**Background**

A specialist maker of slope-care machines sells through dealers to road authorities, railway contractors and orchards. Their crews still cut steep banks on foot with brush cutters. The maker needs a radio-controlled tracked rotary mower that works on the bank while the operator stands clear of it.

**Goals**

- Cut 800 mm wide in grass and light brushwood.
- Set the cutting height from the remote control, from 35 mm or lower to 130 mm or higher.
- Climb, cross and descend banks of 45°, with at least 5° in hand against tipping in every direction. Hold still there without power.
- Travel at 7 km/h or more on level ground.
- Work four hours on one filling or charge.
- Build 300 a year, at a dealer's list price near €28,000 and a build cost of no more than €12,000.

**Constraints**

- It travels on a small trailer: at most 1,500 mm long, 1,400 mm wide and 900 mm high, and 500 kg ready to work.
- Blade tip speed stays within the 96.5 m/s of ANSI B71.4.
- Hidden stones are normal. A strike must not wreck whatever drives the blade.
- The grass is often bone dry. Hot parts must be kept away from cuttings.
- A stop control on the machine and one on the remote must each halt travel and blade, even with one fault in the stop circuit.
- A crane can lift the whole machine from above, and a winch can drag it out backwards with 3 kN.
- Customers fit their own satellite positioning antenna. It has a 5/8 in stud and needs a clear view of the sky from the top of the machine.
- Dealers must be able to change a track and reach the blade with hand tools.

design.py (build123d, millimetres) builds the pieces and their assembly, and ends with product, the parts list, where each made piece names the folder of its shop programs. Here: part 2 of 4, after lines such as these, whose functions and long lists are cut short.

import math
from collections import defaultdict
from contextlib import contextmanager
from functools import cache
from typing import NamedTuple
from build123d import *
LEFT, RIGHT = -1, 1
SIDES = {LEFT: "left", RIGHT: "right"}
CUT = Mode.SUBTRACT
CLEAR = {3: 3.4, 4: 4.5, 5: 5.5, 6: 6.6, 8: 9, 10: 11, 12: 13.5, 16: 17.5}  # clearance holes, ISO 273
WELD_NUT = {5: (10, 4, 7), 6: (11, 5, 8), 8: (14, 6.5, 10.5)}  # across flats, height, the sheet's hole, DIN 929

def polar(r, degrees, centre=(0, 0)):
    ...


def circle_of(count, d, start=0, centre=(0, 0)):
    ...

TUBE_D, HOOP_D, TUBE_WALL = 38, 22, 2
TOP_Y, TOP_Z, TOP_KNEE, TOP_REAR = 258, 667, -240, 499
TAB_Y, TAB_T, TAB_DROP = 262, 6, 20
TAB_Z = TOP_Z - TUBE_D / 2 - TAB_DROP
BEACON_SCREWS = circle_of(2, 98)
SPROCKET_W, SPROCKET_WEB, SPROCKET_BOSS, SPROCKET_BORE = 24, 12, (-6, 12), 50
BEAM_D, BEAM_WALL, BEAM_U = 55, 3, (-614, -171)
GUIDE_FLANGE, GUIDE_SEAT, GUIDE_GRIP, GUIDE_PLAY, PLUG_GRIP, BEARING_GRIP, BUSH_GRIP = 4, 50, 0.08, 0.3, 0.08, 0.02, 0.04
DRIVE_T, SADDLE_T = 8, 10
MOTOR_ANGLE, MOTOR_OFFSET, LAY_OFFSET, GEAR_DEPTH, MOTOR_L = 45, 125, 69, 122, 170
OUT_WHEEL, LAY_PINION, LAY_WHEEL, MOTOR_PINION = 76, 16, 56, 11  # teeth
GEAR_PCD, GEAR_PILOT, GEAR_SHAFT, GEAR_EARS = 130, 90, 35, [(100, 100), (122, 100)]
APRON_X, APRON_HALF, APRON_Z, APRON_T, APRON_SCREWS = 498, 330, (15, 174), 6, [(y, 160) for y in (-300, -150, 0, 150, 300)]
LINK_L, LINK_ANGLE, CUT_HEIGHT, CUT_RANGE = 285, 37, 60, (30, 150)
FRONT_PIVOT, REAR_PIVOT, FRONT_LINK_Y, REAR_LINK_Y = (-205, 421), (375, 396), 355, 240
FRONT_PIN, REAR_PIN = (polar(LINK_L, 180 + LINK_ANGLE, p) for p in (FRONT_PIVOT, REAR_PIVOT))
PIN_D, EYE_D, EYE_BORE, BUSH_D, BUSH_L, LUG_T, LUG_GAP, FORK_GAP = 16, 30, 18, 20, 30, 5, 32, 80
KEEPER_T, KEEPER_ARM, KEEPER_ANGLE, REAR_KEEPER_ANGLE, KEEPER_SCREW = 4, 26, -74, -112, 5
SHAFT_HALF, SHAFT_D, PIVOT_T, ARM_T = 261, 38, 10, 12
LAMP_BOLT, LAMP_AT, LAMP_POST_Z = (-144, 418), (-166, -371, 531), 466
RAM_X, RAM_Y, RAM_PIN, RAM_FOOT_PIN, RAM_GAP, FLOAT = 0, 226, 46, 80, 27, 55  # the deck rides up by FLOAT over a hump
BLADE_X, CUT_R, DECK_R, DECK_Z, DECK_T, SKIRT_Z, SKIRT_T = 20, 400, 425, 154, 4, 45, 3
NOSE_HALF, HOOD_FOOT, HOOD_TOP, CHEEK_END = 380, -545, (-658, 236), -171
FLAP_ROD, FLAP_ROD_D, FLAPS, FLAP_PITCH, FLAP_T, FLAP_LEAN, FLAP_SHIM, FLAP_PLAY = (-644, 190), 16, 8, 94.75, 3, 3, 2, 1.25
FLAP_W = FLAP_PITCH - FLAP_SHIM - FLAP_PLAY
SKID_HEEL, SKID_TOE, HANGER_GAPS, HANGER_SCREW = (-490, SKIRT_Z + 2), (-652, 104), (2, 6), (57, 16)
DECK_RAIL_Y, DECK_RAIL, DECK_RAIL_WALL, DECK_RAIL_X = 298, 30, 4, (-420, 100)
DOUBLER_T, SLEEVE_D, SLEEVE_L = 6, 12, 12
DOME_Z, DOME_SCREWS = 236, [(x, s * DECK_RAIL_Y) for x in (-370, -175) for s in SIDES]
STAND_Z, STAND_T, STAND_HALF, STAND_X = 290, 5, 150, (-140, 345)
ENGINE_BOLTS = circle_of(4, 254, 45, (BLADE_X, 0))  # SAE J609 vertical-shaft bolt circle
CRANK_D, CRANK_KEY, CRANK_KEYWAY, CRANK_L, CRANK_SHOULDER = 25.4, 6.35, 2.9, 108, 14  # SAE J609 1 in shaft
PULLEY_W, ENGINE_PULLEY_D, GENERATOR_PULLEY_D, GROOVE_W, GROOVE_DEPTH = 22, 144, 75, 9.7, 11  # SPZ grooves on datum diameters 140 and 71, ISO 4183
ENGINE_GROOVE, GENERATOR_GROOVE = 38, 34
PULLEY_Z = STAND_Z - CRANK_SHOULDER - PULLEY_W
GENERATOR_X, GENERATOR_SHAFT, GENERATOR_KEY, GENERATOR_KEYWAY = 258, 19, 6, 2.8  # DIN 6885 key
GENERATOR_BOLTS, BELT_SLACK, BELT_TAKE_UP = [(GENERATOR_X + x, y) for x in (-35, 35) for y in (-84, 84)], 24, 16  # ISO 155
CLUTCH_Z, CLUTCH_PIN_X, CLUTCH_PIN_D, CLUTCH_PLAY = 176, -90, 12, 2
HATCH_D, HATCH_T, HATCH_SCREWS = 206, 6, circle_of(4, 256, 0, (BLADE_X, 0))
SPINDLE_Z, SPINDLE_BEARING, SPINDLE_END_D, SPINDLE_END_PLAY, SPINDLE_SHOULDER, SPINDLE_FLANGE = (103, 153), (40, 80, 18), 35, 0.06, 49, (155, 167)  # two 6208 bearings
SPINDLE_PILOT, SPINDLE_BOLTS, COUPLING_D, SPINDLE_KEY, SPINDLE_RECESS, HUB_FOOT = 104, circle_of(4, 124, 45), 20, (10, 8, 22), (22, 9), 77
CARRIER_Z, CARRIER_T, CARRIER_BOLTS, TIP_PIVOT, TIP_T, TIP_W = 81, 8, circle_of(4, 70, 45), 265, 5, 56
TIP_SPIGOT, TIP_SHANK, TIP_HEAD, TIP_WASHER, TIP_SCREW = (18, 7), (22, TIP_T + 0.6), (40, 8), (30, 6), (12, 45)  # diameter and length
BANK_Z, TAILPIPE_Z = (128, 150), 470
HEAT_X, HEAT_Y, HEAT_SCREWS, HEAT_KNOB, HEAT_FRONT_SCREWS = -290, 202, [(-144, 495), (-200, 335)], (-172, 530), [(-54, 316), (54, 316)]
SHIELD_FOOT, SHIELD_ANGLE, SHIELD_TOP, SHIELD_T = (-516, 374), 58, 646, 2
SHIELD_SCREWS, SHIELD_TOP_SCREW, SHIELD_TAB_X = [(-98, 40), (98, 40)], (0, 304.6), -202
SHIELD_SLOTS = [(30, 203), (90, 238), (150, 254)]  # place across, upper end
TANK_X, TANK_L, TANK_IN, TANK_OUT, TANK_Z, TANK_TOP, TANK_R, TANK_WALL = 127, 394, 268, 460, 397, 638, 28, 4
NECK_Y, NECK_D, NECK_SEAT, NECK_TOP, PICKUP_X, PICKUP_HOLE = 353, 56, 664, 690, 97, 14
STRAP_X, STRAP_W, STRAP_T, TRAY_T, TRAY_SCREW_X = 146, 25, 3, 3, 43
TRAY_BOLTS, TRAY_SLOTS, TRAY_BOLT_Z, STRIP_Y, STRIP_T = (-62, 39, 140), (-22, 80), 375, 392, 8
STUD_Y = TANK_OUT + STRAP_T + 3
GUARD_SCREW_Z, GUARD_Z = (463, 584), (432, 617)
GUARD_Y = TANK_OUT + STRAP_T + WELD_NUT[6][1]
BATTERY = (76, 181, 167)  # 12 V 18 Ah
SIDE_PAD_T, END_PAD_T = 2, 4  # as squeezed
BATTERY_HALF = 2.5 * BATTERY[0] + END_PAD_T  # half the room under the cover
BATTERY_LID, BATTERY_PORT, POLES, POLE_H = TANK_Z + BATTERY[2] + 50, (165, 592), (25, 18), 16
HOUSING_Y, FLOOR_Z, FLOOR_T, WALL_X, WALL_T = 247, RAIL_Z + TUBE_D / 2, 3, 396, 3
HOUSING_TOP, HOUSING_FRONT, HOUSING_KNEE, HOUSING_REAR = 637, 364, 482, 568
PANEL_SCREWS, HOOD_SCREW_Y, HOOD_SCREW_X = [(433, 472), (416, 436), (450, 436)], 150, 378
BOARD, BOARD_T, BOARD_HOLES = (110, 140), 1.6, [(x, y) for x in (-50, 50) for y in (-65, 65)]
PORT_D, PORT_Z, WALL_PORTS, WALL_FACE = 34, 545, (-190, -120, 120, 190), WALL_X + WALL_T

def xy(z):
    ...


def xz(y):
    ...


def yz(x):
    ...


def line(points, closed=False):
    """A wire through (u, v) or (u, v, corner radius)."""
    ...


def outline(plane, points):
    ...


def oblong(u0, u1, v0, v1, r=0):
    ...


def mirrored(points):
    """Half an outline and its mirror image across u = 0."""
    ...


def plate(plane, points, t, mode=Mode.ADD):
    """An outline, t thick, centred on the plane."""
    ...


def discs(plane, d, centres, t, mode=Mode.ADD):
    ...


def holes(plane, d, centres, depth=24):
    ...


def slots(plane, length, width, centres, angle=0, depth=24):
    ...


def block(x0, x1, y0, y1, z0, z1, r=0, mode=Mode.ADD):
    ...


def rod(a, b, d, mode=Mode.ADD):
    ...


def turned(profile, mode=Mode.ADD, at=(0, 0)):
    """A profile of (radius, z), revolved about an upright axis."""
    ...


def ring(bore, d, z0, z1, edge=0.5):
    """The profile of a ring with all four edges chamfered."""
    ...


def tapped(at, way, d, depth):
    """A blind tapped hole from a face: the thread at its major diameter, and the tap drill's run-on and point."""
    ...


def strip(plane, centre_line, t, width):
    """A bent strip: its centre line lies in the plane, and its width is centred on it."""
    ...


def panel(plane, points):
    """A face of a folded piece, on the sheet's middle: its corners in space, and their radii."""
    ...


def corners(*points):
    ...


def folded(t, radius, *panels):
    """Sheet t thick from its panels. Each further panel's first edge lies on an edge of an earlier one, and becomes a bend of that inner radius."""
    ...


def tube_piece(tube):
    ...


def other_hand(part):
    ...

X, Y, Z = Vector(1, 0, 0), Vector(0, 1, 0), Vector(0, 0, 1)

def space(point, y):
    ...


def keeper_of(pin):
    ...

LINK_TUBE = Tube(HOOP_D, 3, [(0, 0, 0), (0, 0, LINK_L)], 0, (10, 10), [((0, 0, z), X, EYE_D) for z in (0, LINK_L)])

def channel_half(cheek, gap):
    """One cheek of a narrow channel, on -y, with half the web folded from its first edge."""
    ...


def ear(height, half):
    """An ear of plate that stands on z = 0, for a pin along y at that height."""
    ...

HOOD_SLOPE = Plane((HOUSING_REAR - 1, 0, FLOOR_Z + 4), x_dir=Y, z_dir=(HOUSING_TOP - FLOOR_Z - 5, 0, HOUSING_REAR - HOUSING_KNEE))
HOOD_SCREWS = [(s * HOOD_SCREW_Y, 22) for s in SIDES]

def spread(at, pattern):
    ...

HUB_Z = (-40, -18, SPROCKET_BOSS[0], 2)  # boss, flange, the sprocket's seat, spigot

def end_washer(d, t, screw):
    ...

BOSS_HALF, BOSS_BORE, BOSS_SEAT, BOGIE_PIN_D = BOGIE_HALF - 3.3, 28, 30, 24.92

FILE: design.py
def apron_sheet(foot, t):
    with BuildPart() as sheet:
        plate(yz(t / 2), oblong(-APRON_HALF, APRON_HALF, foot, APRON_Z[1], 4), t)
        holes(yz(0), CLEAR[6], APRON_SCREWS)
    return sheet.part


def make_apron():
    return apron_sheet(APRON_Z[0], APRON_T)


def make_apron_strip():
    return apron_sheet(146, 3)


# The lift

def make_link_tube():
    return tube_piece(LINK_TUBE)


def link_eye(length, d=EYE_D):
    """Thick tube with a seat for a bush in each end; one bush fills a short eye."""
    land = length / 2 - BUSH_L - 1
    with BuildPart() as eye:
        turned(ring(BUSH_D, d, -length / 2, length / 2))
        if land > 0:
            turned([(EYE_BORE / 2, 0.6 - land), (BUSH_D / 2, -land), (BUSH_D / 2, land), (EYE_BORE / 2, land - 0.6)])
    return eye.part


def make_short_eye():
    return link_eye(LUG_GAP - 1)


def make_long_eye():
    return link_eye(FORK_GAP - 1)


def make_lift_shaft():
    """The torsion tube that keeps both sides level."""
    return link_eye(2 * SHAFT_HALF, SHAFT_D)


def make_lift_arm():
    """A rear link, along z. It bends under the deck's weight, since the actuator lifts on one side."""
    with BuildPart() as arm:
        plate(yz(0), mirrored([(17, 9), (23, 45, 30), (23, 80, 30), (11, LINK_L - 12)]), ARM_T)
        holes(yz(0), SHAFT_D + 0.2, [(0, 0)])
        holes(yz(0), EYE_D + 0.2, [(0, LINK_L)])
    return arm.part


def link_pin(length):
    """The pin's shank points to -z; its head and the keeper lie above z = 0."""
    r = PIN_D / 2 - 0.03
    with BuildPart() as pin:
        turned([(0, -length), (r - 1, -length), (r, 1 - length), (r, KEEPER_T), (12, KEEPER_T), (12, KEEPER_T + 3), (10.5, KEEPER_T + 4.5), (0, KEEPER_T + 4.5)])
    return pin.part


def make_short_pin():
    return link_pin(LUG_GAP + 2 * LUG_T + 2)


def make_long_pin():
    return link_pin(FORK_GAP + 2 * LUG_T + 6)


def make_pin_keeper():
    with BuildPart() as keeper:
        with BuildSketch():
            Circle(16)
            with Locations((KEEPER_ARM, 0)):
                Circle(8)
            a = math.degrees(math.acos(8 / KEEPER_ARM))
            Polygon(polar(16, -a), polar(8, -a, (KEEPER_ARM, 0)), polar(8, a, (KEEPER_ARM, 0)), polar(16, a), align=None)
        extrude(amount=KEEPER_T)
        holes(xy(0), PIN_D + 0.2, [(0, 0)])
        holes(xy(0), CLEAR[KEEPER_SCREW], [(KEEPER_ARM, 0)])
    return keeper.part


# The deck

NOSE_SLOPE = Vector(HOOD_FOOT - HOOD_TOP[0], 0, DECK_Z - DECK_T / 2 - HOOD_TOP[1])
NOSE = Plane(space(HOOD_TOP, 0), x_dir=NOSE_SLOPE, z_dir=NOSE_SLOPE.cross(Y)).offset(DECK_T / 2)  # the upper face of the deck's sloping nose
FLAP_GAPS = [(k - FLAPS / 2) * FLAP_PITCH for k in range(FLAPS + 1)]
NOSE_SCREWS = [(HANGER_SCREW[0], FLAP_GAPS[k] + HANGER_SCREW[1]) for k in HANGER_GAPS]


def make_deck_top():
    z = DECK_Z - DECK_T / 2
    with BuildPart() as top:
        strip(xz(0), [(HOOD_TOP[0], HOOD_TOP[1] - 33), (*HOOD_TOP, 7), (HOOD_FOOT, z, 7), (CHEEK_END + 10, z)], DECK_T, 2 * NOSE_HALF)
        discs(xy(z), 2 * DECK_R, [(BLADE_X, 0)], DECK_T)
        holes(xy(z), HATCH_D, [(BLADE_X, 0)])
        holes(xy(z), 24, ENGINE_BOLTS)  # a socket reaches the engine's bolts through these
        holes(xy(z), WELD_NUT[8][2], HATCH_SCREWS)
        holes(NOSE, CLEAR[6], NOSE_SCREWS)
    return top.part


SKIRT_ARC = (0, 116)


def make_skirt():
    """One side of the cutting chamber, about the blade's axis; the two meet at the rear, where they guard the blade at every height of cut and stop the apron. The mulch drops out under their edge."""
    half = (SKIRT_ARC[1] - SKIRT_ARC[0]) / 2
    with BuildPart() as skirt:
        with BuildSketch(Plane.XZ.rotated((0, 0, -half))):
            add(Face(line(oblong(DECK_R - SKIRT_T, DECK_R, SKIRT_Z, DECK_Z - DECK_T), True)))
        revolve(axis=Axis.Z, revolution_arc=2 * half)
    return skirt.part


SKID_L = math.dist(SKID_HEEL, SKID_TOE)


def on_skid(u, v, *radius):
    """x and z of a point so far from the skid's heel, and so far above its runner."""
    angle = math.degrees(math.atan2(SKID_TOE[1] - SKID_HEEL[1], SKID_TOE[0] - SKID_HEEL[0]))
    return (*polar(v, angle - 90, polar(u, angle, SKID_HEEL)), *radius)


SKID_BOLTS = [on_skid(u, 19) for u in (13, SKID_L - 13)]


def make_cheek():
    with BuildPart() as cheek:
        plate(xz(0), [SKID_HEEL, (*SKID_TOE, 4), (-662, 190, 60), (-662, 244, 13), (HOOD_FOOT + 3, DECK_Z + 4, 20), (CHEEK_END - 1, DECK_Z + 4), (CHEEK_END - 1, SKIRT_Z), (SKID_HEEL[0] + 30, SKIRT_Z)], DECK_T)
        holes(xz(0), CLEAR[8], [FLAP_ROD])
        holes(xz(0), 8.2, SKID_BOLTS)
        plate(xz(0), circle_of(4, 13, 20, (-630, 142)), 8, CUT)
    return cheek.part


def make_left_skid():
    y, end = -NOSE_HALF - 1.5 * DECK_T, SKID_L
    side = [on_skid(*p) for p in ((0, 0), (end, 0), (end, 30, 10), (end - 26, 30, 10), (end - 26, 14, 4), (26, 14, 4), (26, 30, 10), (0, 30, 10))]
    with BuildPart() as skid:
        folded(DECK_T, 4, panel(xz(y), side), corners(space(SKID_HEEL, y), space(SKID_TOE, y), (*space(SKID_TOE, y - 26), 12), (*space(SKID_HEEL, y - 26), 12)))
        holes(xz(y), CLEAR[8], SKID_BOLTS, 8)
    return skid.part


def make_right_skid():
    return other_hand(make_left_skid())


def make_rod_hanger():
    """Steadies the flap rod between two flaps, from under the nose."""
    def on_nose(u, y, v, *radius):
        return (*NOSE.from_local_coords((u, y, v)), *radius)

    under = -DECK_T - FLAP_SHIM / 2
    with BuildPart() as hanger:
        folded(FLAP_SHIM, 2, corners(on_nose(25, 0, under), on_nose(72, 0, under), on_nose(72, 0, -16, 6), on_nose(50, 0, -44, 12), on_nose(25, 0, -44, 12)),
               corners(on_nose(25, 0, under), on_nose(72, 0, under), on_nose(72, 28, under, 5), on_nose(25, 28, under, 5)))
        holes(xz(0), FLAP_ROD_D + 0.5, [FLAP_ROD], 4)
        holes(NOSE, CLEAR[6], [HANGER_SCREW], 14)
    return hanger.part


def make_deflector():
    """Turns brushwood away from the gap between cheek and track; it stands on the cheek at y = 0."""
    with BuildPart() as piece:
        strip(xy(0), [(-614, 0), (-614, 14, 6), (-594, 38, 6), (-564, 38)], 4, 42)
    return piece.part


def make_left_lug_half():
    low, high = (-535, 218), (-464, 273)
    way = Vector(high[0] - low[0], 0, high[1] - low[1])
    with BuildPart() as lug:
        channel_half([low, high, (-421, 276, 20), (-372, DECK_Z), (-492, DECK_Z)], LUG_GAP)
        holes(xz(0), PIN_D + 0.2, [FRONT_PIN], 60)
        holes(xz(0), KEEPER_SCREW, [keeper_of(FRONT_PIN)], 60)
        holes(Plane(space(low, 0), x_dir=way, z_dir=way.cross(Y)), 9, [(67, 0)], 8)
    return lug.part


def make_right_lug_half():
    return other_hand(make_left_lug_half())


def make_rear_lug():
    pin = (0, REAR_PIN[1] - DECK_Z - DOUBLER_T)
    with BuildPart() as lug:
        ear(pin[1], 24)
        holes(xz(0), PIN_D + 0.2, [pin])
        holes(xz(0), KEEPER_SCREW, [keeper_of(pin)])
    return lug.part


def make_doubler():
    """Carries the lugs' pull across the deck's sheet, from the engine stand to the rail."""
    with BuildPart() as doubler:
        plate(xy(DOUBLER_T / 2), oblong(RAM_X - 50, 190, 0, DECK_RAIL_Y - DECK_RAIL / 2 - STAND_HALF - 3, 4), DOUBLER_T)
    return doubler.part


def make_deck_rail():
    half, wall = DECK_RAIL / 2, DECK_RAIL_WALL
    with BuildPart() as rail:
        plate(yz(sum(DECK_RAIL_X) / 2), oblong(-half, half, 0, DECK_RAIL, wall + 1), DECK_RAIL_X[1] - DECK_RAIL_X[0])
        plate(yz(0), oblong(wall - half, half - wall, wall, DECK_RAIL - wall, 1), 1000, CUT)
        holes(xy(DECK_RAIL), SLEEVE_D + 0.1, [(x, 0) for x, y in DOME_SCREWS if y > 0], 12)
    return rail.part


def make_deck_dome():
    """Keeps the silencer's heat off the dry grass that gathers on the deck."""
    low, rear = DECK_Z + DECK_RAIL + 1.5, STAND_X[0] - 12
    front, wide = -345, 200
    with BuildPart() as dome:
        folded(3, 4, panel(xy(DOME_Z), oblong(front, rear, -wide, wide)),
               corners((front, 8 - wide, DOME_Z), (front, wide - 8, DOME_Z), (-402, 265, DECK_Z + 4), (-402, -265, DECK_Z + 4)),
               *[p for s in SIDES for p in (corners((front + 4, s * wide, DOME_Z), (rear, s * wide, DOME_Z), (rear, s * 278, low), (-385, s * 278, low)),
                                            corners((-385, s * 278, low), (rear, s * 278, low), (rear, s * 313, low, 6), (-385, s * 313, low, 6)))])
        holes(xy(low), CLEAR[8], DOME_SCREWS, 6)
    return dome.part


def make_engine_stand():
    y, z = STAND_HALF - STAND_T / 2, STAND_Z - STAND_T / 2
    with BuildPart() as stand:
        strip(yz(sum(STAND_X) / 2), mirrored([(-y, DECK_Z), (-y, z, 8.5)]), STAND_T, STAND_X[1] - STAND_X[0])
        holes(xy(z), 110.4, [(BLADE_X, 0)])
        slots(xy(z), 94 + BELT_SLACK + BELT_TAKE_UP, 94, [(GENERATOR_X + (BELT_TAKE_UP - BELT_SLACK) / 2, 0)])
        holes(xy(z), CLEAR[8], ENGINE_BOLTS)
        holes(xy(z), WELD_NUT[8][2], GENERATOR_BOLTS)
        holes(xy(z), CLUTCH_PIN_D + 0.1, [(BLADE_X + CLUTCH_PIN_X, 0)])
        slots(xz(0), 150, 56, [(x, 218) for x in (BLADE_X - 30, GENERATOR_X - 50)], depth=2 * STAND_HALF + 10)
    return stand.part


def make_hatch():
    """Closes the deck under the clutch, and carries the blade's spindle."""
    with BuildPart() as hatch:
        discs(xy(-HATCH_T / 2), 290, [(BLADE_X, 0)], HATCH_T)
        holes(xy(0), SPINDLE_PILOT + 0.3, [(BLADE_X, 0)])
        holes(xy(0), CLEAR[8], [*HATCH_SCREWS, *spread((BLADE_X, 0), SPINDLE_BOLTS)])
    return hatch.part


HATCH_Z = DECK_Z - DECK_T - HATCH_T
SPINDLE_KEY_Z = (HUB_FOOT + SPINDLE_Z[0]) / 2


def make_spindle_housing():  # N7 seats
    (lo, hi), (_, d, width), pilot = SPINDLE_Z, SPINDLE_BEARING, SPINDLE_PILOT / 2
    seat, flange = (d - BEARING_GRIP) / 2, HATCH_Z - 12
    with BuildPart() as housing:
        turned([(seat + 0.8, lo), (48, lo), (49, lo + 1), (49, flange), (71, flange), (72, flange + 1), (72, HATCH_Z - 0.5), (71.5, HATCH_Z), (pilot, HATCH_Z), (pilot, hi - 1), (pilot - 1, hi),
                (seat + 0.8, hi), (seat, hi - 0.8), (seat, hi - width), (36, hi - width), (36, lo + width), (seat, lo + width), (seat, lo + 0.8)])
        holes(xy(HATCH_Z - 6), 8, SPINDLE_BOLTS, 12)
    return housing.part


def make_spindle():  # k5 seats
    """Runs in the deck, so that blows on the blade stay off the crankshaft; the clutch drives its flange through four rubber-bushed pins."""
    (lo, hi), (under, top), (width, height, length) = SPINDLE_Z, SPINDLE_FLANGE, SPINDLE_KEY
    r, end, shoulder, foot = (SPINDLE_BEARING[0] + 0.01) / 2, (SPINDLE_END_D - SPINDLE_END_PLAY) / 2, SPINDLE_SHOULDER / 2, HUB_FOOT + 0.5
    recess, floor = SPINDLE_RECESS[0] / 2, top - SPINDLE_RECESS[1]
    with BuildPart() as spindle:
        turned([(0, foot), (end - 1, foot), (end, foot + 1), (end, lo), (r - 0.5, lo), (r, lo + 0.5), (r, hi), (shoulder, hi), (shoulder, under), (49.5, under), (50, under + 0.5),
                (50, top - 0.5), (49.5, top), (recess, top), (recess, floor), (0, floor - 0.6 * recess)])  # room for the crank bolt's head
        tapped((0, 0, foot), Z, 10, 22)
        slots(yz(end), length, width, [(0, SPINDLE_KEY_Z)], 90, 2 * (height - 3))  # keyseat, DIN 6885
        holes(xy((under + top) / 2), COUPLING_D, CARRIER_BOLTS, top - under)
    return spindle.part


def make_flap():
    """Curled round the rod, whose axis is y; the lower edge is bent back so that it rides over stones."""
    r = FLAP_ROD_D / 2 + 0.4 + FLAP_T / 2
    curl = Edge.make_three_point_arc(*[(*polar(r, a), 0) for a in (-90, 45, 180)])
    with BuildPart() as flap:
        strip(xz(0), Wire([curl, *line([(-r, 0), (-r, -130, 7.5), polar(28, -50, (-r, -130))]).edges()]), FLAP_T, FLAP_W)
    return flap.part


def pulley(d, groove, bore, key, depth):
    a, b, mid, top = bore / 2, d / 2, PULLEY_W / 2, GROOVE_W / 2
    foot = top - GROOVE_DEPTH * math.tan(math.radians(groove / 2))
    with BuildPart() as wheel:
        turned([(a + 0.5, 0), (b - 0.5, 0), (b, 0.5), (b, mid - top), (b - GROOVE_DEPTH, mid - foot), (b - GROOVE_DEPTH, mid + foot), (b, mid + top),
                (b, PULLEY_W - 0.5), (b - 0.5, PULLEY_W), (a + 0.5, PULLEY_W), (a, PULLEY_W - 0.5), (a, 0.5)])
        block(0, a + depth, -key / 2, key / 2, 0, PULLEY_W, mode=CUT)
    return wheel.part


def make_engine_pulley():
    return pulley(ENGINE_PULLEY_D, ENGINE_GROOVE, CRANK_D, CRANK_KEY, CRANK_KEYWAY)


def make_generator_pulley():
    return pulley(GENERATOR_PULLEY_D, GENERATOR_GROOVE, GENERATOR_SHAFT, GENERATOR_KEY, GENERATOR_KEYWAY)


def make_pulley_washer():
    return end_washer(32, 4, 8)


def make_blade_hub():
    seat, top, a, boss = CARRIER_Z + CARRIER_T, SPINDLE_Z[0], SPINDLE_END_D / 2, SPINDLE_SHOULDER / 2
    with BuildPart() as hub:
        turned([(a + 0.5, HUB_FOOT), (24, HUB_FOOT), (24.85, HUB_FOOT + 1), (24.85, seat), (47.5, seat), (48, seat + 0.5), (48, top - 2.5), (47.5, top - 2), (boss, top - 2), (boss, top - 0.5), (boss - 0.5, top),
                (a + 0.5, top), (a, top - 0.5), (a, HUB_FOOT + 0.5)])
        block(0, a + 3.3, -SPINDLE_KEY[0] / 2, SPINDLE_KEY[0] / 2, HUB_FOOT, top, mode=CUT)  # keyway, DIN 6885
        holes(xy((seat + top) / 2), 10, CARRIER_BOLTS, top - seat)
    return hub.part


def make_blade_carrier():
    end = TIP_PIVOT + 32
    with BuildPart() as carrier:
        plate(xy(CARRIER_Z + CARRIER_T / 2), mirrored([(end, -32, 30), (end, 32, 30), (60, 58, 200)]) + [(-60, -58, 200), (60, -58, 200)], CARRIER_T)
        holes(xy(CARRIER_Z), 50, [(0, 0)])
        holes(xy(CARRIER_Z), CLEAR[10], CARRIER_BOLTS)
        holes(xy(CARRIER_Z), TIP_SPIGOT[0], [(s * TIP_PIVOT, 0) for s in SIDES])
    return carrier.part


TIP_END = round(math.sqrt(CUT_R ** 2 - (TIP_W / 2) ** 2)) - TIP_PIVOT
TIP_EDGE, TIP_BEVEL, TIP_LAND = 76, 30, 0.6


def tip_blank():
    """A swinging tip about its pivot, cranked down so that its edge is the lowest part of the rotor."""
    high, low = CARRIER_Z - 0.3 - TIP_T / 2, CUT_HEIGHT + TIP_T / 2
    with BuildPart() as tip:
        strip(xz(0), [(0, high), (30, high, 12.5), (66, low, 12.5), (TIP_END, low)], TIP_T, TIP_W)
        discs(xy(high), TIP_W, [(0, 0)], TIP_T)
        holes(xy(high), TIP_SHANK[0] + 0.4, [(0, 0)], 8)
    return tip.part


def make_blade_tip():
    """The engine turns clockwise from above, so the edge on -y leads."""
    lead, run = -TIP_W / 2, (TIP_T - TIP_LAND) / math.tan(math.radians(TIP_BEVEL))
    with BuildPart() as tip:
        add(tip_blank())
        plate(yz(TIP_EDGE + 50), [(lead, CUT_HEIGHT + TIP_LAND), (lead, CUT_HEIGHT + TIP_T), (lead + run, CUT_HEIGHT + TIP_T)], 100, CUT)
    return tip.part


TIP_BUSH_FOOT, TIP_SCREW_HEAD = -TIP_SHANK[1] - TIP_HEAD[1], 26.9  # ISO 10642 M12


def make_tip_bush():
    """Its spigot takes the tip's pull into the carrier; the screw only clamps it, and lies sunk in its bevelled head."""
    spigot, shank, head, under, sunk, hole = TIP_SPIGOT[0] / 2 - 0.03, TIP_SHANK[0] / 2, TIP_HEAD[0] / 2, -TIP_SHANK[1], TIP_SCREW_HEAD / 2, 6.25
    with BuildPart() as bush:
        turned([(hole, TIP_SPIGOT[1]), (spigot - 0.5, TIP_SPIGOT[1]), (spigot, TIP_SPIGOT[1] - 0.5), (spigot, 0), (shank, 0), (shank, under), (head, under), (head, under - 3),
                (head - 5, TIP_BUSH_FOOT), (sunk, TIP_BUSH_FOOT), (hole, TIP_BUSH_FOOT + sunk - hole)])
    return bush.part


def make_heat_shield():
    """Wraps the silencer, and rises with the engine."""
    y, foot, brow, top = HEAT_Y + 1, 302, 538, 551
    with BuildPart() as shield:
        strip(xy((foot + top) / 2), [(x, s * v, r) for s in SIDES for x, v, r in ((-107, y, 0), (-250, y, 4), (-283, 170, 4), (HEAT_X - 1, 120, 4))[::-s]], 2, top - foot)
        plate(xz(0), [(HEAT_X - 10, brow), (-246, brow), (-224, top + 1), (HEAT_X - 10, top + 1)], 2 * y + 10, CUT)  # clears the cage when the deck rides up to the track brackets
        plate(xz(0), [(-155, top + 1), (-100, top + 1), (-100, 510)], 2 * y + 10, CUT)
        plate(xz(0), [(-186, foot - 1), (-100, foot - 1), (-100, 420)], 2 * y + 10, CUT)
        slots(yz(HEAT_X), 56, 14, [(v, z) for v in range(-90, 91, 36) for z in (358, 428, 498) if abs(v) > 20 or z < 400], 90, 6)
        holes(yz(HEAT_X), 44, [(0, TAILPIPE_Z)], 6)
        holes(xz(0), CLEAR[6], [*HEAT_SCREWS, HEAT_KNOB], 2 * y + 10)
        holes(yz(HEAT_X), CLEAR[6], HEAT_FRONT_SCREWS)
    return shield.part


# Covers, tank and battery carrier

SHIELD_FACE = Plane((SHIELD_FOOT[0], 0, SHIELD_FOOT[1]), x_dir=-Y, z_dir=Vector(polar(1, 90 + SHIELD_ANGLE)[0], 0, polar(1, 90 + SHIELD_ANGLE)[1]))

def make_shield():
    """The stainless front shield; SHIELD_FACE is the middle of its slotted face."""
    y, up = TAB_Y + (TAB_T + SHIELD_T) / 2, SHIELD_FACE.y_dir
    across = Plane(SHIELD_FACE.origin - up * 150, x_dir=Y, z_dir=up)
    deep = 1 if across.y_dir.X > 0 else -1
    section = across * line(mirrored([(-y, deep * 220), (-y, deep * 70, 36), (-192, 0, 36)]))
    side = [(-560, SHIELD_FOOT[1]), (-422, SHIELD_FOOT[1], 10), (-187, 600, 6), (-187, SHIELD_TOP, 6), (-560, SHIELD_TOP)]
    skin = Shell.extrude(section, up * 700) & Solid.extrude(outline(xz(-300), side).face(), Y * 600)
    with BuildPart() as shield:
        add([Solid.thicken(face, s * SHIELD_T / 2) for face in skin.faces() for s in SIDES])
        for at, end in SHIELD_SLOTS:
            for s in SIDES:
                rise = 0 if at < 50 else 6
                plate(SHIELD_FACE, [(s * (at - 13), 73, 3), (s * (at + 13), 73, 3), (s * (at + 13), end + rise, 3), (s * (at - 13), end - rise, 3)], 8, CUT)
        holes(SHIELD_FACE, CLEAR[6], [*SHIELD_SCREWS, SHIELD_TOP_SCREW], 8)
        holes(xz(0), CLEAR[6], [(SHIELD_TAB_X, TAB_Z)], 2 * y + 10)
    return shield.part


def make_left_shield_arm():
    """Flat bar from the link bracket to the shield's lower screw."""
    y = -(FRONT_LINK_Y - FORK_GAP / 2 - LUG_T - 2)
    back = SHIELD_FACE.offset(-SHIELD_T / 2 - 2)
    low, high, knee = 402, 438, Vector(-283, y, 0)
    way = Vector(-195, 172, 0)

    def meets(z):
        start = knee + Z * z
        return start + way * ((back.origin - start).dot(back.z_dir) / way.dot(back.z_dir))

    a, b = meets(low - 12), meets(high - 12)
    with BuildPart() as arm:
        folded(4, 4, panel(xz(y), [(knee.X, low), (knee.X, high), (LAMP_BOLT[0] + 14, high, 8), (LAMP_BOLT[0] + 14, low, 8)]),
               corners(knee + Z * low, knee + Z * high, b, a), corners(a, b, (b.X, -82, b.Z, 6), (a.X, -82, a.Z, 6)))
        holes(xz(y), PIN_D + 1, [FRONT_PIVOT], 8)
        holes(xz(y), CLEAR[10], [LAMP_BOLT], 8)
        holes(back, WELD_NUT[6][2], [SHIELD_SCREWS[1]], 8)
    return arm.part


def make_right_shield_arm():
    return other_hand(make_left_shield_arm())


def make_lamp_post():
    y = -(FRONT_LINK_Y + FORK_GAP / 2 - 2)
    with BuildPart() as post:
        folded(4, 4, panel(xz(y), [(-183, LAMP_POST_Z - 2), (-151, LAMP_POST_Z - 2), (-151, 438, 4), (-134, 430, 8), (-131, 404, 8), (-183, 404, 8)]),
               panel(xy(LAMP_POST_Z - 2), [(-183, y), (-151, y), (-151, y + 38, 6), (-183, y + 38, 6)]))
        holes(xz(y), CLEAR[10], [LAMP_BOLT], 8)
        holes(xy(LAMP_POST_Z), CLEAR[8], [LAMP_AT[:2]], 10)
    return post.part


def is_sharp(part, edge):
    middle = edge.position_at(0.5)
    normals = [face.normal_at(middle) for face in part.faces() if any(edge.is_same(other) for other in face.edges())]
    return normals[0].dot(normals[-1]) < 0.9999


def tank_body(inset=0.0):
    """The tank's outer shape, or its room; x from its middle, y from the machine's."""
    half, neck, floor = TANK_L / 2 - inset, NECK_D / 2 - inset, 613 - inset
    with BuildPart() as body:
        block(-half, half, TANK_IN + inset, TANK_OUT - inset, TANK_Z + inset, TANK_TOP - inset)
        fillet(body.edges(), TANK_R - inset)
        wider = inset * math.tan(math.radians(27))
        saddle = mirrored([(-72 - wider - inset * 0.73, TANK_TOP + 1), (-54 - wider, floor, 8 + inset)])
        plate(xz(NECK_Y), [(saddle[0][0], TANK_TOP + 20), *saddle, (saddle[-1][0], TANK_TOP + 20)], 400, CUT)
        plate(xz(NECK_Y), mirrored([(-96 - 1.4 * inset, TANK_Z - 12), (-72 - 0.4 * inset, TANK_Z + 12 + inset, 8 + inset)]), 400, CUT)
        fillet([edge for edge in body.edges() if is_sharp(body.part, edge)], 6 - inset)
        turned([(0, 600), (42, 600), (42, floor), (neck + 4, floor, 6 + inset), (neck + 3, NECK_SEAT - inset, 5 - inset), (0, NECK_SEAT - inset)], at=(0, NECK_Y))
    return body.part


def make_fuel_tank():
    """Holds 15.4 litres. Its mouth and the pick-up's hole are cut after moulding, and a threaded neck is spin-welded into the mouth."""
    with BuildPart() as tank:
        add(tank_body())
        add(tank_body(TANK_WALL), mode=CUT)
        holes(xy(NECK_SEAT), 44, [(0, NECK_Y)], 14)
        holes(xy(TANK_TOP), PICKUP_HOLE, [(-PICKUP_X, NECK_Y)], 14)
    return tank.part


def make_side_tray():
    """Carries the tank on the left and the batteries on the right."""
    y, z, half = TANK_IN - TRAY_T / 2, TANK_Z - TRAY_T / 2, TANK_L / 2 - 6
    with BuildPart() as tray:
        folded(TRAY_T, 3, panel(xy(z), [(-half, y), (half, y), (half, 440, 10), (STRAP_X + 14, STUD_Y + 10, 6), (STRAP_X - 14, STUD_Y + 10, 6), (STRAP_X - 34, 436, 10),
                                        (34 - STRAP_X, 436, 10), (14 - STRAP_X, STUD_Y + 10, 6), (-STRAP_X - 14, STUD_Y + 10, 6), (-half, 440, 10)]),
               panel(xz(y), [(-half, z), (half, z), (half, TANK_TOP + 4, 12), (-half, TANK_TOP + 4, 12)]))
        for s in SIDES:
            block(s * STRAP_X - STRAP_W / 2 - 0.5, s * STRAP_X + STRAP_W / 2 + 0.5, y - 5, y + 5, TANK_TOP, TANK_TOP + 10, mode=CUT)
        holes(xz(y), CLEAR[6], [(s * TRAY_SCREW_X, TAB_Z) for s in SIDES], 8)
        holes(xy(z), CLEAR[6], [(s * STRAP_X, STUD_Y) for s in SIDES], 8)
        holes(xz(y), PORT_D, [BATTERY_PORT], 8)  # the battery leads leave here, and stay when the cover comes off
    return tray.part


def make_tray_foot():
    z, y = TANK_Z - TRAY_T - 1.5, STRIP_Y + 1.5
    lo, hi = TRAY_BOLTS[0] - 53, TRAY_BOLTS[-1] + 15
    with BuildPart() as foot:
        strip(yz((lo + hi) / 2), [(y, 361), (y, z, 4.5), (y + 28, z)], 3, hi - lo)
        holes(xz(y), CLEAR[8], [(x, TRAY_BOLT_Z) for x in TRAY_BOLTS], 6)
        slots(xz(y), 12, 5, [(x, TRAY_BOLT_Z) for x in TRAY_SLOTS], 90, 6)
    return foot.part


def make_strap():
    """Hooks over the tray's back wall, and is drawn down by its stud, whose two nuts then lock against the tray."""
    hook, top, out = TANK_IN - TRAY_T - 4 - STRAP_T / 2, TANK_TOP + STRAP_T / 2, TANK_OUT + STRAP_T / 2
    with BuildPart() as strap:
        strip(yz(0), [(hook, TANK_TOP - 20), (hook, top, 4.5), (out, top, TANK_R + STRAP_T / 2), (out, TANK_Z + 8)], STRAP_T, STRAP_W)
        holes(xz(out), WELD_NUT[6][2], [(0, z) for z in GUARD_SCREW_Z], 6)
    return strap.part


def make_tank_guard():
    y, x = GUARD_Y + 1, TANK_L / 2 + 2.5
    with BuildPart() as guard:
        strip(xy(sum(GUARD_Z) / 2), mirrored([(-x, 372), (-x, y - 20, 7), (20 - x, y, 7)]), 2, GUARD_Z[1] - GUARD_Z[0])
        plate(xz(y), oblong(-108, 108, 480, 568, 12), 8, CUT)
        holes(xz(y), CLEAR[6], [(s * STRAP_X, z) for s in SIDES for z in GUARD_SCREW_Z], 8)
    return guard.part


def make_battery_cover():
    """Bolted to the tray at its foot and under the tray's two upper screws, so that its pads press the batteries down, in and together."""
    top, back, out, half, foot = BATTERY_LID + 1, TANK_IN + 1, TANK_IN + BATTERY[1] + SIDE_PAD_T + 1, BATTERY_HALF + 1, TANK_Z + 1
    end = [(back + 3, top), (out - 3, top), (out - 3, TANK_Z + 3, 4), (back + 3, TANK_Z + 3, 4)]
    with BuildPart() as cover:
        folded(2, 2, panel(xy(top), oblong(-half, half, back, out)), panel(xz(out), [(3 - half, top), (half - 3, top), (half - 3, foot), (3 - half, foot)]),
               panel(xy(foot), [(3 - half, out), (half - 3, out), (half - 3, STUD_Y + 12, 8), (3 - half, STUD_Y + 12, 8)]), *[panel(yz(s * half), end) for s in SIDES],
               panel(xz(back), [(-70, top), (70, top), (70, TANK_TOP + 2, 6), (-70, TANK_TOP + 2, 6)]))
        holes(xy(foot), CLEAR[6], [(s * STRAP_X, STUD_Y) for s in SIDES], 4)
        holes(xz(back), CLEAR[6], [(s * TRAY_SCREW_X, TAB_Z) for s in SIDES], 4)
        slots(xz(out), 70, 6, [(x, 500) for x in range(-120, 121, 30)], 90, 4)
    return cover.part


def sponge(length, width, squeezed):
    """Self-adhesive strip, stuck on at z = 0. It is sold half as thick again, and drawn as it is squeezed"""
    with BuildPart() as pad:
        block(-length / 2, length / 2, -width / 2, width / 2, 0, squeezed)
    return pad.part


def make_battery_pad():
    return sponge(370, 40, BATTERY_LID - TANK_Z - BATTERY[2])


def make_side_pad():
    return sponge(370, 25, SIDE_PAD_T)


def make_end_pad():
    return sponge(140, 25, END_PAD_T)


def make_hood():
    with BuildPart() as hood:
        strip(xz(0), [(HOUSING_FRONT, HOUSING_TOP - 1), (HOUSING_KNEE - 1, HOUSING_TOP - 1, 50), (HOUSING_REAR - 1, FLOOR_Z + 4)], 2, 2 * HOUSING_Y - 1)
        holes(xy(HOUSING_TOP), CLEAR[6], [(HOOD_SCREW_X, s * HOOD_SCREW_Y) for s in SIDES], 8)
        holes(HOOD_SLOPE, CLEAR[6], HOOD_SCREWS, 8)
        slots(HOOD_SLOPE, 120, 5, [(s * 140, v) for s in SIDES for v in range(110, 211, 20)], depth=8)
    return hood.part


def make_side_panel():
    slope = (HOUSING_REAR - HOUSING_KNEE) / (HOUSING_TOP - FLOOR_Z - 5)
    with BuildPart() as side:
        plate(xz(0), [(HOUSING_FRONT, HOUSING_TOP, 3), (HOUSING_KNEE - 0.3, HOUSING_TOP, 51), (HOUSING_REAR + 0.5, FLOOR_Z + 2, 3), (405, FLOOR_Z + 2, 3), (405, 426, 22), (HOUSING_FRONT, 426, 3)], 2)
        levels = (513, 533, 553, 573)
        ends = [506 - (z - levels[0]) * slope * 1.15 for z in levels]
        for z, end in zip(levels, ends):
            plate(xz(0), oblong(376, end, z - 1.25, z + 1.25), 6, CUT)
        for k in range(3):
            lo, hi = levels[k] + 4, levels[k + 1] - 4
            plate(xz(0), oblong(373, 375.5, lo, hi), 6, CUT)
            plate(xz(0), [(ends[k] - 1.5, lo), (ends[k] + 1, lo), (ends[k + 1] + 4, hi), (ends[k + 1] + 1.5, hi)], 6, CUT)
        holes(xz(0), CLEAR[5], PANEL_SCREWS)
    return side.part


def make_control_board():
    with BuildPart() as board:
        block(-BOARD[0] / 2, BOARD[0] / 2, -BOARD[1] / 2, BOARD[1] / 2, 0, BOARD_T)
        holes(xy(0), 3.2, BOARD_HOLES)
    return board.part


# Bought parts, modelled to their catalogue sizes

HEX = {6: (10, 4, 12, 1.6), 8: (13, 5.3, 16, 1.6), 10: (16, 6.4, 20, 2), 12: (18, 7.5, 24, 2.5), 16: (24, 10, 42, 3)}  # across flats, head, washer's diameter and thickness
NUT = {6: (5.2, 7), 8: (6.8, 9.2), 10: (8.4, 11.4), 12: (10.8, 14.4)}
BUTTON = {5: (9.5, 2.75), 6: (10.5, 3.3)}


def hexagon(across, z0, z1, mode=Mode.ADD):
    plate(xy((z0 + z1) / 2), circle_of(6, across / math.cos(math.pi / 6)), z1 - z0, mode)


def shank(d, length):
    return [(0, -length), (d / 2 - 0.6, -length), (d / 2, 0.6 - length), (d / 2, 0)]


def hex_bolt(d, length):
    """A hexagon screw with its captive washer."""
    across, head, washer, t = HEX[d]
    with BuildPart() as bolt:
        hexagon(across, t, t + head)
        turned([(0, t), (across, t), (across * 0.58, t + head * 0.85), (across / 2, t + head), (0, t + head)], Mode.INTERSECT)
        turned([*shank(d, length - t), (washer / 2, 0), (washer / 2, t), (0, t)])
    return bolt.part


def lock_nut(d):
    across, (body, height) = HEX[d][0], NUT[d]
    with BuildPart() as nut:
        hexagon(across, 0, body)
        turned([(0, body), (across * 0.47, body), (across * 0.4, height), (0, height)])
        holes(xy(0), d, [(0, 0)], 40)
    return nut.part


def socket_screw(d, length, head):
    with BuildPart() as screw:
        turned([*shank(d, length), *head])
        hexagon(d * 0.65, head[-1][1] * 0.4, 20, CUT)
    return screw.part


def button_screw(d, length):
    across, high = BUTTON[d]
    return socket_screw(d, length, [(across / 2, 0), (across / 2, 0.15 * high), (across * 0.4, 0.62 * high), (across * 0.21, high), (0, high)])


def cap_screw(d, length):
    across = {3: 5.5, 4: 7, 5: 8.5, 8: 13, 10: 16, 12: 18}[d]
    return socket_screw(d, length, [(across / 2, 0), (across / 2, 0.9 * d), (across / 2 - 0.1 * d, d), (0, d)])


def make_tip_screw():
    with BuildPart() as screw:
        turned([*shank(*TIP_SCREW)[:3], (6, 6 - TIP_SCREW_HEAD / 2), (TIP_SCREW_HEAD / 2, 0), (0, 0)])
        hexagon(8, -4.3, 1, CUT)
    return screw.part


def make_float_pin():
    """ISO 7379: a shoulder 12 x 40 and an M10 thread."""
    with BuildPart() as screw:
        turned([*shank(10, 56)[:3], (5, -40), (5.98, -40), (5.98, 0), (9, 0), (9, 8), (8, 9), (0, 9)])
        hexagon(6, 4, 10, CUT)
    return screw.part


def make_grease_nipple():
    with BuildPart() as nipple:
        turned([*shank(8, 6), (2.2, 0), (2.2, 6), (3.25, 7.5, 1), (2, 10.5), (0, 10.5)])
        hexagon(11, 0, 4)
    return nipple.part


def make_spindle_key():
    width, height, length = SPINDLE_KEY
    with BuildPart() as key:
        with BuildSketch(yz((SPINDLE_END_D - SPINDLE_END_PLAY) / 2 + 3 - height)):
            SlotOverall(length, width, rotation=90)
        extrude(amount=height)
    return key.part


def make_coupling_pin():
    """Screwed into the clutch's output, which lies on z = 0."""
    under, top = (CLUTCH_Z - z for z in SPINDLE_FLANGE)
    r = (COUPLING_D + PLUG_GRIP) / 2
    with BuildPart() as pin:
        turned([*shank(10, 16), (8, 0), (8, top), (r, top), (r, under - 1), (r - 1, under), (0, under)])
        hexagon(6, under - 6, under + 1, CUT)
    return pin.part


def plain_ring(bore, d, length):
    with BuildPart() as piece:
        turned(oblong(bore / 2, d / 2, 0, length))
    return piece.part


def bearing_ring(bore, d, width, outer):
    split = bore + 0.32 * (d - bore)
    return plain_ring(split + 0.6, d, width) if outer else plain_ring(bore, split, width)


def dowel(d, length):
    with BuildPart() as pin:
        turned([(0, 0), (0.4 * d, 0), (d / 2, d / 10), (d / 2, length - d / 10), (0.4 * d, length), (0, length)])
    return pin.part


def stud(d, length):
    with BuildPart() as piece:
        turned([*shank(d, length), (0, 0)])
    return piece.part


def make_bogie_bush():
    r = (BOSS_SEAT + BUSH_GRIP) / 2
    with BuildPart() as bush:
        turned([(12.5, 3), (18, 3), (18, 0), (r, 0), (r, -25), (12.5, -25)])
    return bush.part


def plain_nut(d, across, height):
    with BuildPart() as nut:
        hexagon(across, 0, height)
        holes(xy(0), d, [(0, 0)])
    return nut.part


def tube_plug(d, wall):
    """Its three ribs are 0.5 larger than the bore as sold; they are drawn folded back, as they sit."""
    tip, root = d / 2 - wall + PLUG_GRIP / 2, d / 2 - wall - 1.2
    ribs = [p for z in (-2, -6, -10) for p in ((root, z), (tip, z), (tip, z - 1.5), (root, z - 3))]
    with BuildPart() as plug:
        turned([(0, 4), (d / 2 - 1, 4, 3), (d / 2 - 0.2, 0), (root, 0), *ribs, (root, -14), (root - 2, -14), (root - 2, 0), (0, 0)])
    return plug.part


def grommet(t):
    """For a sheet t thick that lies on z = 0."""
    a, b, c = PORT_D / 2 - 3, PORT_D / 2, PORT_D / 2 + 2
    with BuildPart() as piece:
        turned([(a, -2, 1), (c, -2, 1), (c, 0), (b, 0), (b, t), (c, t), (c, t + 2, 1), (a, t + 2, 1)])
    return piece.part


def make_hub_cap():
    a, face = (SPROCKET_BORE + PLUG_GRIP) / 2, SPROCKET_BOSS[1]
    with BuildPart() as cap:
        turned([(0, face + 3), (a - 2, face + 3), (a - 2, face - 5.5), (a - 0.8, face - 5.5), (a, face - 4.7), (a, face - 3.7), (a - 0.8, face - 3.7), (a, face - 2.4), (a, face - 1.4), (a - 0.8, face - 1.4), (a - 0.8, face),
                (a + 0.7, face), (a + 0.7, face + 4.5, 2), (0, face + 4.5)])
    return cap.part


def make_shackle():
    """About its pin, which lies along x."""
    with BuildPart() as bow:
        with BuildSketch(Plane((-19.5, 0, 6))):
            Circle(4.5)
        sweep(path=Plane.XZ * line([(-19.5, 6), (-19.5, 71, 19.5), (19.5, 71, 19.5), (19.5, 6)]))
        for s in SIDES:
            discs(yz(s * 18.5), 22, [(0, 0)], 12)
        holes(yz(18.5), 10.4, [(0, 0)], 14)
        holes(yz(-18.5), 10, [(0, 0)], 14)
    return bow.part


def make_shackle_pin():
    with BuildPart() as pin:
        turned([*shank(10, 49), (8, 0), (8, 4), (0, 4)])
        plate(xz(0), oblong(-9, 9, 3, 24, 7), 5)
        holes(xz(0), 6, [(0, 15)])
    return pin.part


GEAR_LEVELS = (-GEAR_DEPTH + 8, -92, -70)  # the floor of the gear room, the step between the stages, its roof


def gear_radius(teeth, mate, centres):
    return centres * teeth / (teeth + mate) - 0.3


def make_left_gear_case():
    """z is the output's axis, from the mounting face outward; the motor stands on +x."""
    floor, _, roof = GEAR_LEVELS
    with BuildPart() as case:
        plate(xy(-GEAR_DEPTH + 30), oblong(-72, MOTOR_OFFSET + 68, -72, 72, 70), 60)
        turned([(0, -64), (56, -64), (54, -16), (80, -16), (80, 0), (GEAR_PILOT / 2, 0), (GEAR_PILOT / 2, 6), (31, 6), (31, -6), (0, -6)])
        plate(xy(-GEAR_DEPTH + 10), [(70, -60), (86, -113, 10), (136, -113, 10), (150, -55)], 20)
        plate(xy((floor + roof) / 2), oblong(-62, MOTOR_OFFSET + 30, -60, 60, 58), roof - floor, CUT)
        rod((0, 0, floor - 4), (0, 0, 10), GEAR_SHAFT + 0.1, CUT)
        rod((LAY_OFFSET, 0, floor - 4), (LAY_OFFSET, 0, roof + 4), 17.1, CUT)
        rod((MOTOR_OFFSET, 0, -GEAR_DEPTH), (MOTOR_OFFSET, 0, floor), 20.1, CUT)
        holes(xy(-8), 10, circle_of(8, GEAR_PCD), 16)
        holes(xy(-GEAR_DEPTH + 10), 10, [(u, -v) for u, v in GEAR_EARS], 20)
    return case.part


def make_right_gear_case():
    return other_hand(make_left_gear_case())


GEAR_SHAFT_END = BEAM_D / 2 + DRIVE_T + HUB_Z[-1] - 0.5


def make_gear_shaft():
    floor, step, roof = GEAR_LEVELS
    r, wheel, shoulder = GEAR_SHAFT / 2, gear_radius(OUT_WHEEL, LAY_PINION, LAY_OFFSET), BEAM_D / 2 + DRIVE_T + HUB_Z[0]
    with BuildPart() as shaft:
        turned([(0, floor - 3.9), (r, floor - 3.9), (r, step + 1), (wheel, step + 1), (wheel, roof - 0.1), (r, roof - 0.1), (r, -5.9), (22, -5.9), (22, shoulder), (r, shoulder),
                (r, GEAR_SHAFT_END - 1), (r - 1, GEAR_SHAFT_END), (0, GEAR_SHAFT_END)])
        block(0, r + 3, -5, 5, shoulder + 2, GEAR_SHAFT_END - 2)  # key, DIN 6885 10 x 8
        tapped((0, 0, GEAR_SHAFT_END), -Z, 10, 22)
    return shaft.part


def make_layshaft():
    floor, step, roof = GEAR_LEVELS
    wheel, pinion = gear_radius(LAY_WHEEL, MOTOR_PINION, MOTOR_OFFSET - LAY_OFFSET), gear_radius(LAY_PINION, OUT_WHEEL, LAY_OFFSET)
    with BuildPart() as shaft:
        turned([(0, floor - 3.9), (8.5, floor - 3.9), (8.5, floor + 0.1), (wheel, floor + 0.1), (wheel, step), (pinion, step), (pinion, roof - 0.1), (8.5, roof - 0.1), (8.5, roof + 3.9), (0, roof + 3.9)])
    return shaft.part


def make_motor_stator():
    """z runs from the gearbox's face toward the tail."""
    with BuildPart() as stator:
        fins = [p for z in range(24, MOTOR_L - 20, 14) for p in ((57, z), (62, z + 1), (62, z + 6), (57, z + 7))]
        turned([(10.05, 0), (62, 0), (62, 14), (57, 15), *fins, (57, MOTOR_L - 13), (62, MOTOR_L - 12), (62, MOTOR_L), (10.05, MOTOR_L), (10.05, MOTOR_L - 14), (50, MOTOR_L - 14),
                (50, MOTOR_L - 36), (33, MOTOR_L - 36), (33, 36), (50, 36), (50, 14), (10.05, 14)])
    return stator.part


def make_motor_rotor():
    floor, step, _ = GEAR_LEVELS
    pinion, tip = gear_radius(MOTOR_PINION, LAY_WHEEL, MOTOR_OFFSET - LAY_OFFSET), -(step + GEAR_DEPTH)
    with BuildPart() as rotor:
        turned([(0, tip), (pinion, tip), (pinion, -8), (10, -8), (10, 14.1), (13, 14.1), (13, 38), (32.3, 38), (32.3, MOTOR_L - 38), (13, MOTOR_L - 38), (13, MOTOR_L - 14.1), (10, MOTOR_L - 14.1),
                (10, MOTOR_L + 2), (38, MOTOR_L + 2), (38, MOTOR_L + 8), (7, MOTOR_L + 8), (7, MOTOR_L + 52), (0, MOTOR_L + 52)])
    return rotor.part


def make_motor_brake():
    with BuildPart() as brake:
        turned([(40, 0), (48, 0), (48, 40, 3), (7.5, 40), (7.5, 8.3), (40, 8.3)])
    return brake.part


def make_motor_encoder():
    with BuildPart() as encoder:
        turned([(7.5, 0), (28, 0), (28, 22, 4), (0, 22), (0, 13), (7.5, 13)])
    return encoder.part


def cylinder_banks():
    """Two finned barrels at 90 degrees, with their heads and rocker covers."""
    with BuildPart() as bank:
        fins = [p for at in range(116, 180, 12) for p in ((42, at), (56, at), (56, at + 5), (42, at + 5))]
        turned([(0, 80), (42, 80), *fins, (42, 190), (0, 190)])
        block(-44, 44, -48, 48, 186, 228, 16)
    return [Plane((0, 0, z), x_dir=(-1, -s, 0), z_dir=(-1, s, 0)) * bank.part for s, z in ((LEFT, BANK_Z[0]), (RIGHT, BANK_Z[1]))]


def make_engine():
    """A V-twin about its crankshaft, the mounting face on z = 0 and the cylinders forward."""
    posts = [(x - BLADE_X, z - STAND_Z) for x, z in (*HEAT_SCREWS, HEAT_KNOB)]
    with BuildPart() as engine:
        block(-112, 128, -116, 116, 0, 70, 34)
        block(-96, 112, -104, 104, 70, 215, 60)
        rod((0, 0, -4), (0, 0, 0), 110)
        rod((0, 0, 209), (0, 0, 215), 300)
        rod((78, 128, 84), (78, 128, 214), 72)  # starter, on the batteries' side
        rod((40, -100, 40), (40, -190, 40), 68)  # oil filter
        rod((100, -90, 60), (128, -150, 200), 22)  # oil filler
        rod((50, -100, 160), (50, -134, 160), 50)  # fuel pump, on the tank's side
        rod((0, 0, -5), (0, 0, 215), 35.1, CUT)
        rod((0, 0, 30), (0, 0, 180), 150, CUT)
        holes(xy(0), 8, spread((-BLADE_X, 0), ENGINE_BOLTS), 50)
        for s in SIDES:
            plate(xz(s * (HEAT_Y - 6)), [(-232, 34, 6), (-208, 34, 6), (-152, 195, 6), (-152, 214, 4), (-180, 214), (-180, 252, 6), (-204, 252, 6), (-204, 150)], 12)  # the heat shield's bracket
            block(-186, -156, *sorted((s * 130, s * (HEAT_Y - 8))), 160, 176)
        holes(xz(0), 6, posts, 2 * HEAT_Y + 2)
        add(cylinder_banks())
    return engine.part


def make_engine_cowl():
    with BuildPart() as cowl:
        plate(xy(262), [(165, -165, 150), (165, 165, 150), (-70, 165, 40), (-120, 186, 20), (-214, 120, 30), (-214, -120, 30), (-120, -186, 20), (-70, -165, 40)], 94)
        fillet(cowl.edges().group_by(Axis.Z)[-1], 16)
        plate(xz(0), [(-214, 300), (-214, 361, 14), (-140, 361, 20), (-112, 340), (-112, 300)], 270)  # air cleaner
        turned([(0, 300), (108, 300), (108, 322), (92, 342, 14), (0, 346)])  # fan screen
        for r in (34, 52, 70):
            turned(oblong(r, r + 9, 334, 350), CUT)
        rod((0, 0, 215), (0, 0, 292), 270, CUT)
    return cowl.part


def make_silencer():
    with BuildPart() as silencer:
        plate(xz(0), oblong(-290, -224, 30, 230, 32), 290)
        for s, z in zip(SIDES, BANK_Z):
            rod((-240, s * 124, z), (-174, s * 124, z), 24)
        add(cylinder_banks(), mode=CUT)
        rod((-280, 0, TAILPIPE_Z - STAND_Z), (-325, 0, TAILPIPE_Z - STAND_Z), 32)  # the spark arrester blows forward, through the slots of the stainless shield
        rod((-295, 0, TAILPIPE_Z - STAND_Z), (-325, 0, TAILPIPE_Z - STAND_Z), 29, CUT)
        strip(xz(-70), [(-236, 48), (-222, 10, 6), (-288, -22)], 2, 90)  # sheds chaff from under the silencer
        block(HEAT_X - BLADE_X, -250, -64, 64, 18, 36)  # carries the heat shield's front
        holes(yz(HEAT_X - BLADE_X), 6, spread((0, -STAND_Z), HEAT_FRONT_SCREWS), 28)
    return silencer.part


def make_crankshaft():
    r = CRANK_D / 2
    with BuildPart() as shaft:
        turned([(0, -CRANK_L), (r - 1, -CRANK_L), (r, 1 - CRANK_L), (r, -CRANK_SHOULDER), (17.5, -CRANK_SHOULDER), (17.5, 30.1), (66, 30.1), (66, 60), (17.5, 60), (17.5, 150), (66, 150), (66, 179.9),
                (17.5, 179.9), (17.5, 222), (120, 222), (120, 270), (0, 270)])
        block(0, r + 2.7, -CRANK_KEY / 2, CRANK_KEY / 2, 4 - CRANK_L, -CRANK_SHOULDER - 1)
        rod((0, 0, -CRANK_L), (0, 0, 36 - CRANK_L), 11.1, CUT)
    return shaft.part


def make_crank_bolt():  # 7/16-20 UNF with its washer
    with BuildPart() as bolt:
        turned([*shank(11.1, 34), (18, 0), (18, 4), (0, 4)])
        hexagon(16, 4, 11)
    return bolt.part


def make_clutch_rotor():
    """The input half, keyed to the crankshaft."""
    with BuildPart() as rotor:
        turned([(CRANK_D / 2, CLUTCH_Z - 4), (24.9, CLUTCH_Z - 4), (24.9, CLUTCH_Z - 0.1), (20, CLUTCH_Z - 0.1), (20, CLUTCH_Z + 22), (74, CLUTCH_Z + 22), (74, CLUTCH_Z + 44), (20, CLUTCH_Z + 44),
                (20, PULLEY_Z - 4), (23, PULLEY_Z - 4), (23, PULLEY_Z), (CRANK_D / 2, PULLEY_Z)])
        block(0, CRANK_D / 2 + CRANK_KEYWAY, -CRANK_KEY / 2, CRANK_KEY / 2, CLUTCH_Z - 5, PULLEY_Z, mode=CUT)
    return rotor.part


def make_clutch_armature():
    """The output half, on its own bearing: drawn to the rotor while the coil is on, and sprung onto its brake while it is off."""
    with BuildPart() as armature:
        turned([(20.05, CLUTCH_Z), (56, CLUTCH_Z), (56, CLUTCH_Z + 14), (74, CLUTCH_Z + 14), (74, CLUTCH_Z + 22), (20.05, CLUTCH_Z + 22)])
        holes(xy(CLUTCH_Z), 10, CARRIER_BOLTS, 40)
    return armature.part


def make_clutch_coil():
    """Its fork lies loosely against the one torque pin, so that its bearing alone centres it."""
    with BuildPart() as coil:
        turned(oblong(20.05, 66, CLUTCH_Z + 44.2, PULLEY_Z - 4.1))
        block(CLUTCH_PIN_X - 10, -50, -18, 18, PULLEY_Z - 14, PULLEY_Z - 10, 5)
        block(CLUTCH_PIN_X - 20, CLUTCH_PIN_X + CLUTCH_PIN_D / 2 + CLUTCH_PLAY, -CLUTCH_PIN_D / 2, CLUTCH_PIN_D / 2 + CLUTCH_PLAY, PULLEY_Z - 15, PULLEY_Z - 9, 3, CUT)
    return coil.part


def make_generator():
    with BuildPart() as generator:
        turned([(12.55, -4), (46, -4), (46, 0), (68, 0), (68, 112, 10), (0, 112), (0, 102), (12.55, 102), (12.55, 96), (44, 96), (44, 14), (12.55, 14)])
        for s in SIDES:
            block(-64, 72, *sorted((s * 50, s * 97)), 0, 10, 8)
        slots(xy(5), CLEAR[8] + BELT_SLACK + BELT_TAKE_UP, CLEAR[8], spread(((BELT_SLACK - BELT_TAKE_UP) / 2 - GENERATOR_X, 0), GENERATOR_BOLTS))  # the belt is tensioned in these
    return generator.part


def make_generator_rotor():
    r, end = GENERATOR_SHAFT / 2, PULLEY_Z - STAND_Z + 0.5
    with BuildPart() as rotor:
        turned([(0, end), (r - 0.5, end), (r, end + 0.5), (r, -CRANK_SHOULDER), (12.5, -CRANK_SHOULDER), (12.5, 14.1), (43.3, 14.1), (43.3, 95.9), (12.5, 95.9), (12.5, 101.9), (0, 101.9)])
        block(0, r + 2.5, -GENERATOR_KEY / 2, GENERATOR_KEY / 2, end + 1, -CRANK_SHOULDER - 1)
        tapped((0, 0, end), Z, 8, 18)
    return rotor.part


def make_belt():
    a, b = ENGINE_PULLEY_D / 2, GENERATOR_PULLEY_D / 2
    turn = math.degrees(math.acos((a - b) / (GENERATOR_X - BLADE_X)))
    p = [Vector(*polar(r, angle, (x, 0))) for r, x, angles in ((a, BLADE_X, (turn, 150, 180, 210, -turn)), (b, GENERATOR_X, (-turn, 0, turn))) for angle in angles]
    loop = Wire([Edge.make_three_point_arc(*p[2:5]), Edge.make_line(p[4], p[5]), Edge.make_three_point_arc(*p[5:]), Edge.make_line(p[7], p[0]), Edge.make_three_point_arc(*p[:3])])
    top, foot, front = GROOVE_W / 2, GROOVE_W / 2 - 8 * math.tan(math.radians(ENGINE_GROOVE / 2)), BLADE_X - ENGINE_PULLEY_D / 2
    with BuildPart() as belt:
        sweep(outline(xz(0), [(front, -top), (front + 8, -foot), (front + 8, foot), (front, top)]), path=loop)
    return belt.part


RAM_L = TOP_Z - TUBE_D / 2 - DECK_Z - RAM_PIN - RAM_FOOT_PIN


def make_ram_case():
    """Hangs from its pin, which lies along y."""
    with BuildPart() as case:
        turned([(0, -250), (20, -250), (22, -245), (22, -80), (0, -80)])
        block(-24, 84, -24, 24, -80, -30, 22)
        rod((0, 0, -250), (0, 0, -70), 25.2, CUT)
        rod((56, 0, -80), (56, 0, -190), 48)
        plate(xz(0), [(-14, -32), (14, -32), (14, 14, 13), (-14, 14, 13)], RAM_GAP - 1)
        holes(xz(0), 12.1, [(0, 0)], 40)
    return case.part


def make_ram_rod():
    with BuildPart() as piece:
        turned([(0, -14), (11, -14), (12.5, -12), (12.5, 205), (0, 205)])
        holes(xz(0), 12.1, [(0, 0)], 40)
    return piece.part


def make_lamp():
    """A finned LED work lamp that faces -x; about the middle of its housing."""
    with BuildPart() as lamp:
        rod((-18, 0, 0), (-4, 0, 0), 78)
        rod((-4, 0, 0), (18, 0, 0), 60)
        for z in range(-30, 31, 10):
            reach = math.sqrt(38 ** 2 - (abs(z) + 2) ** 2)
            block(-4, 18, -reach, reach, z - 2, z + 2)
        rod((18, 0, 0), (24, 0, 0), 34)
        block(-13, 7, -8, 8, -50, -28, 3)
        rod((-18, 0, 0), (-13, 0, 0), 68, CUT)
    return lamp.part


def make_lamp_lens():
    with BuildPart() as lens:
        rod((-17.5, 0, 0), (-13, 0, 0), 68)
        discs(yz(-18), 18, [(0, 0), *circle_of(6, 42, 30)], 2)
    return lens.part


def make_lamp_foot():
    low = LAMP_POST_Z - LAMP_AT[2]
    with BuildPart() as foot:
        plate(xz(0), [(-15, low), (13, low), (13, low + 12), (5, -40, 6), (-13, -40, 6)], 22)
        block(-20, 20, -8, 8, low + 10, 0, mode=CUT)
        block(-20, 20, -6.7, 6.7, low + 3, low + 10, mode=CUT)  # keeps the nut from turning
        for s in SIDES:
            discs(xz(s * 13), 10, [(-4, -46)], 4)
        holes(xy(low), CLEAR[8], [(0, 0)], 8)
    return foot.part


def make_beacon_base():
    with BuildPart() as base:
        turned([(0, 0), (56, 0), (56, -12), (55, -16), (43, -16), (43, -13), (45, -13), (45, -10), (0, -10)])
        holes(xy(0), CLEAR[5], BEACON_SCREWS, 40)
    return base.part
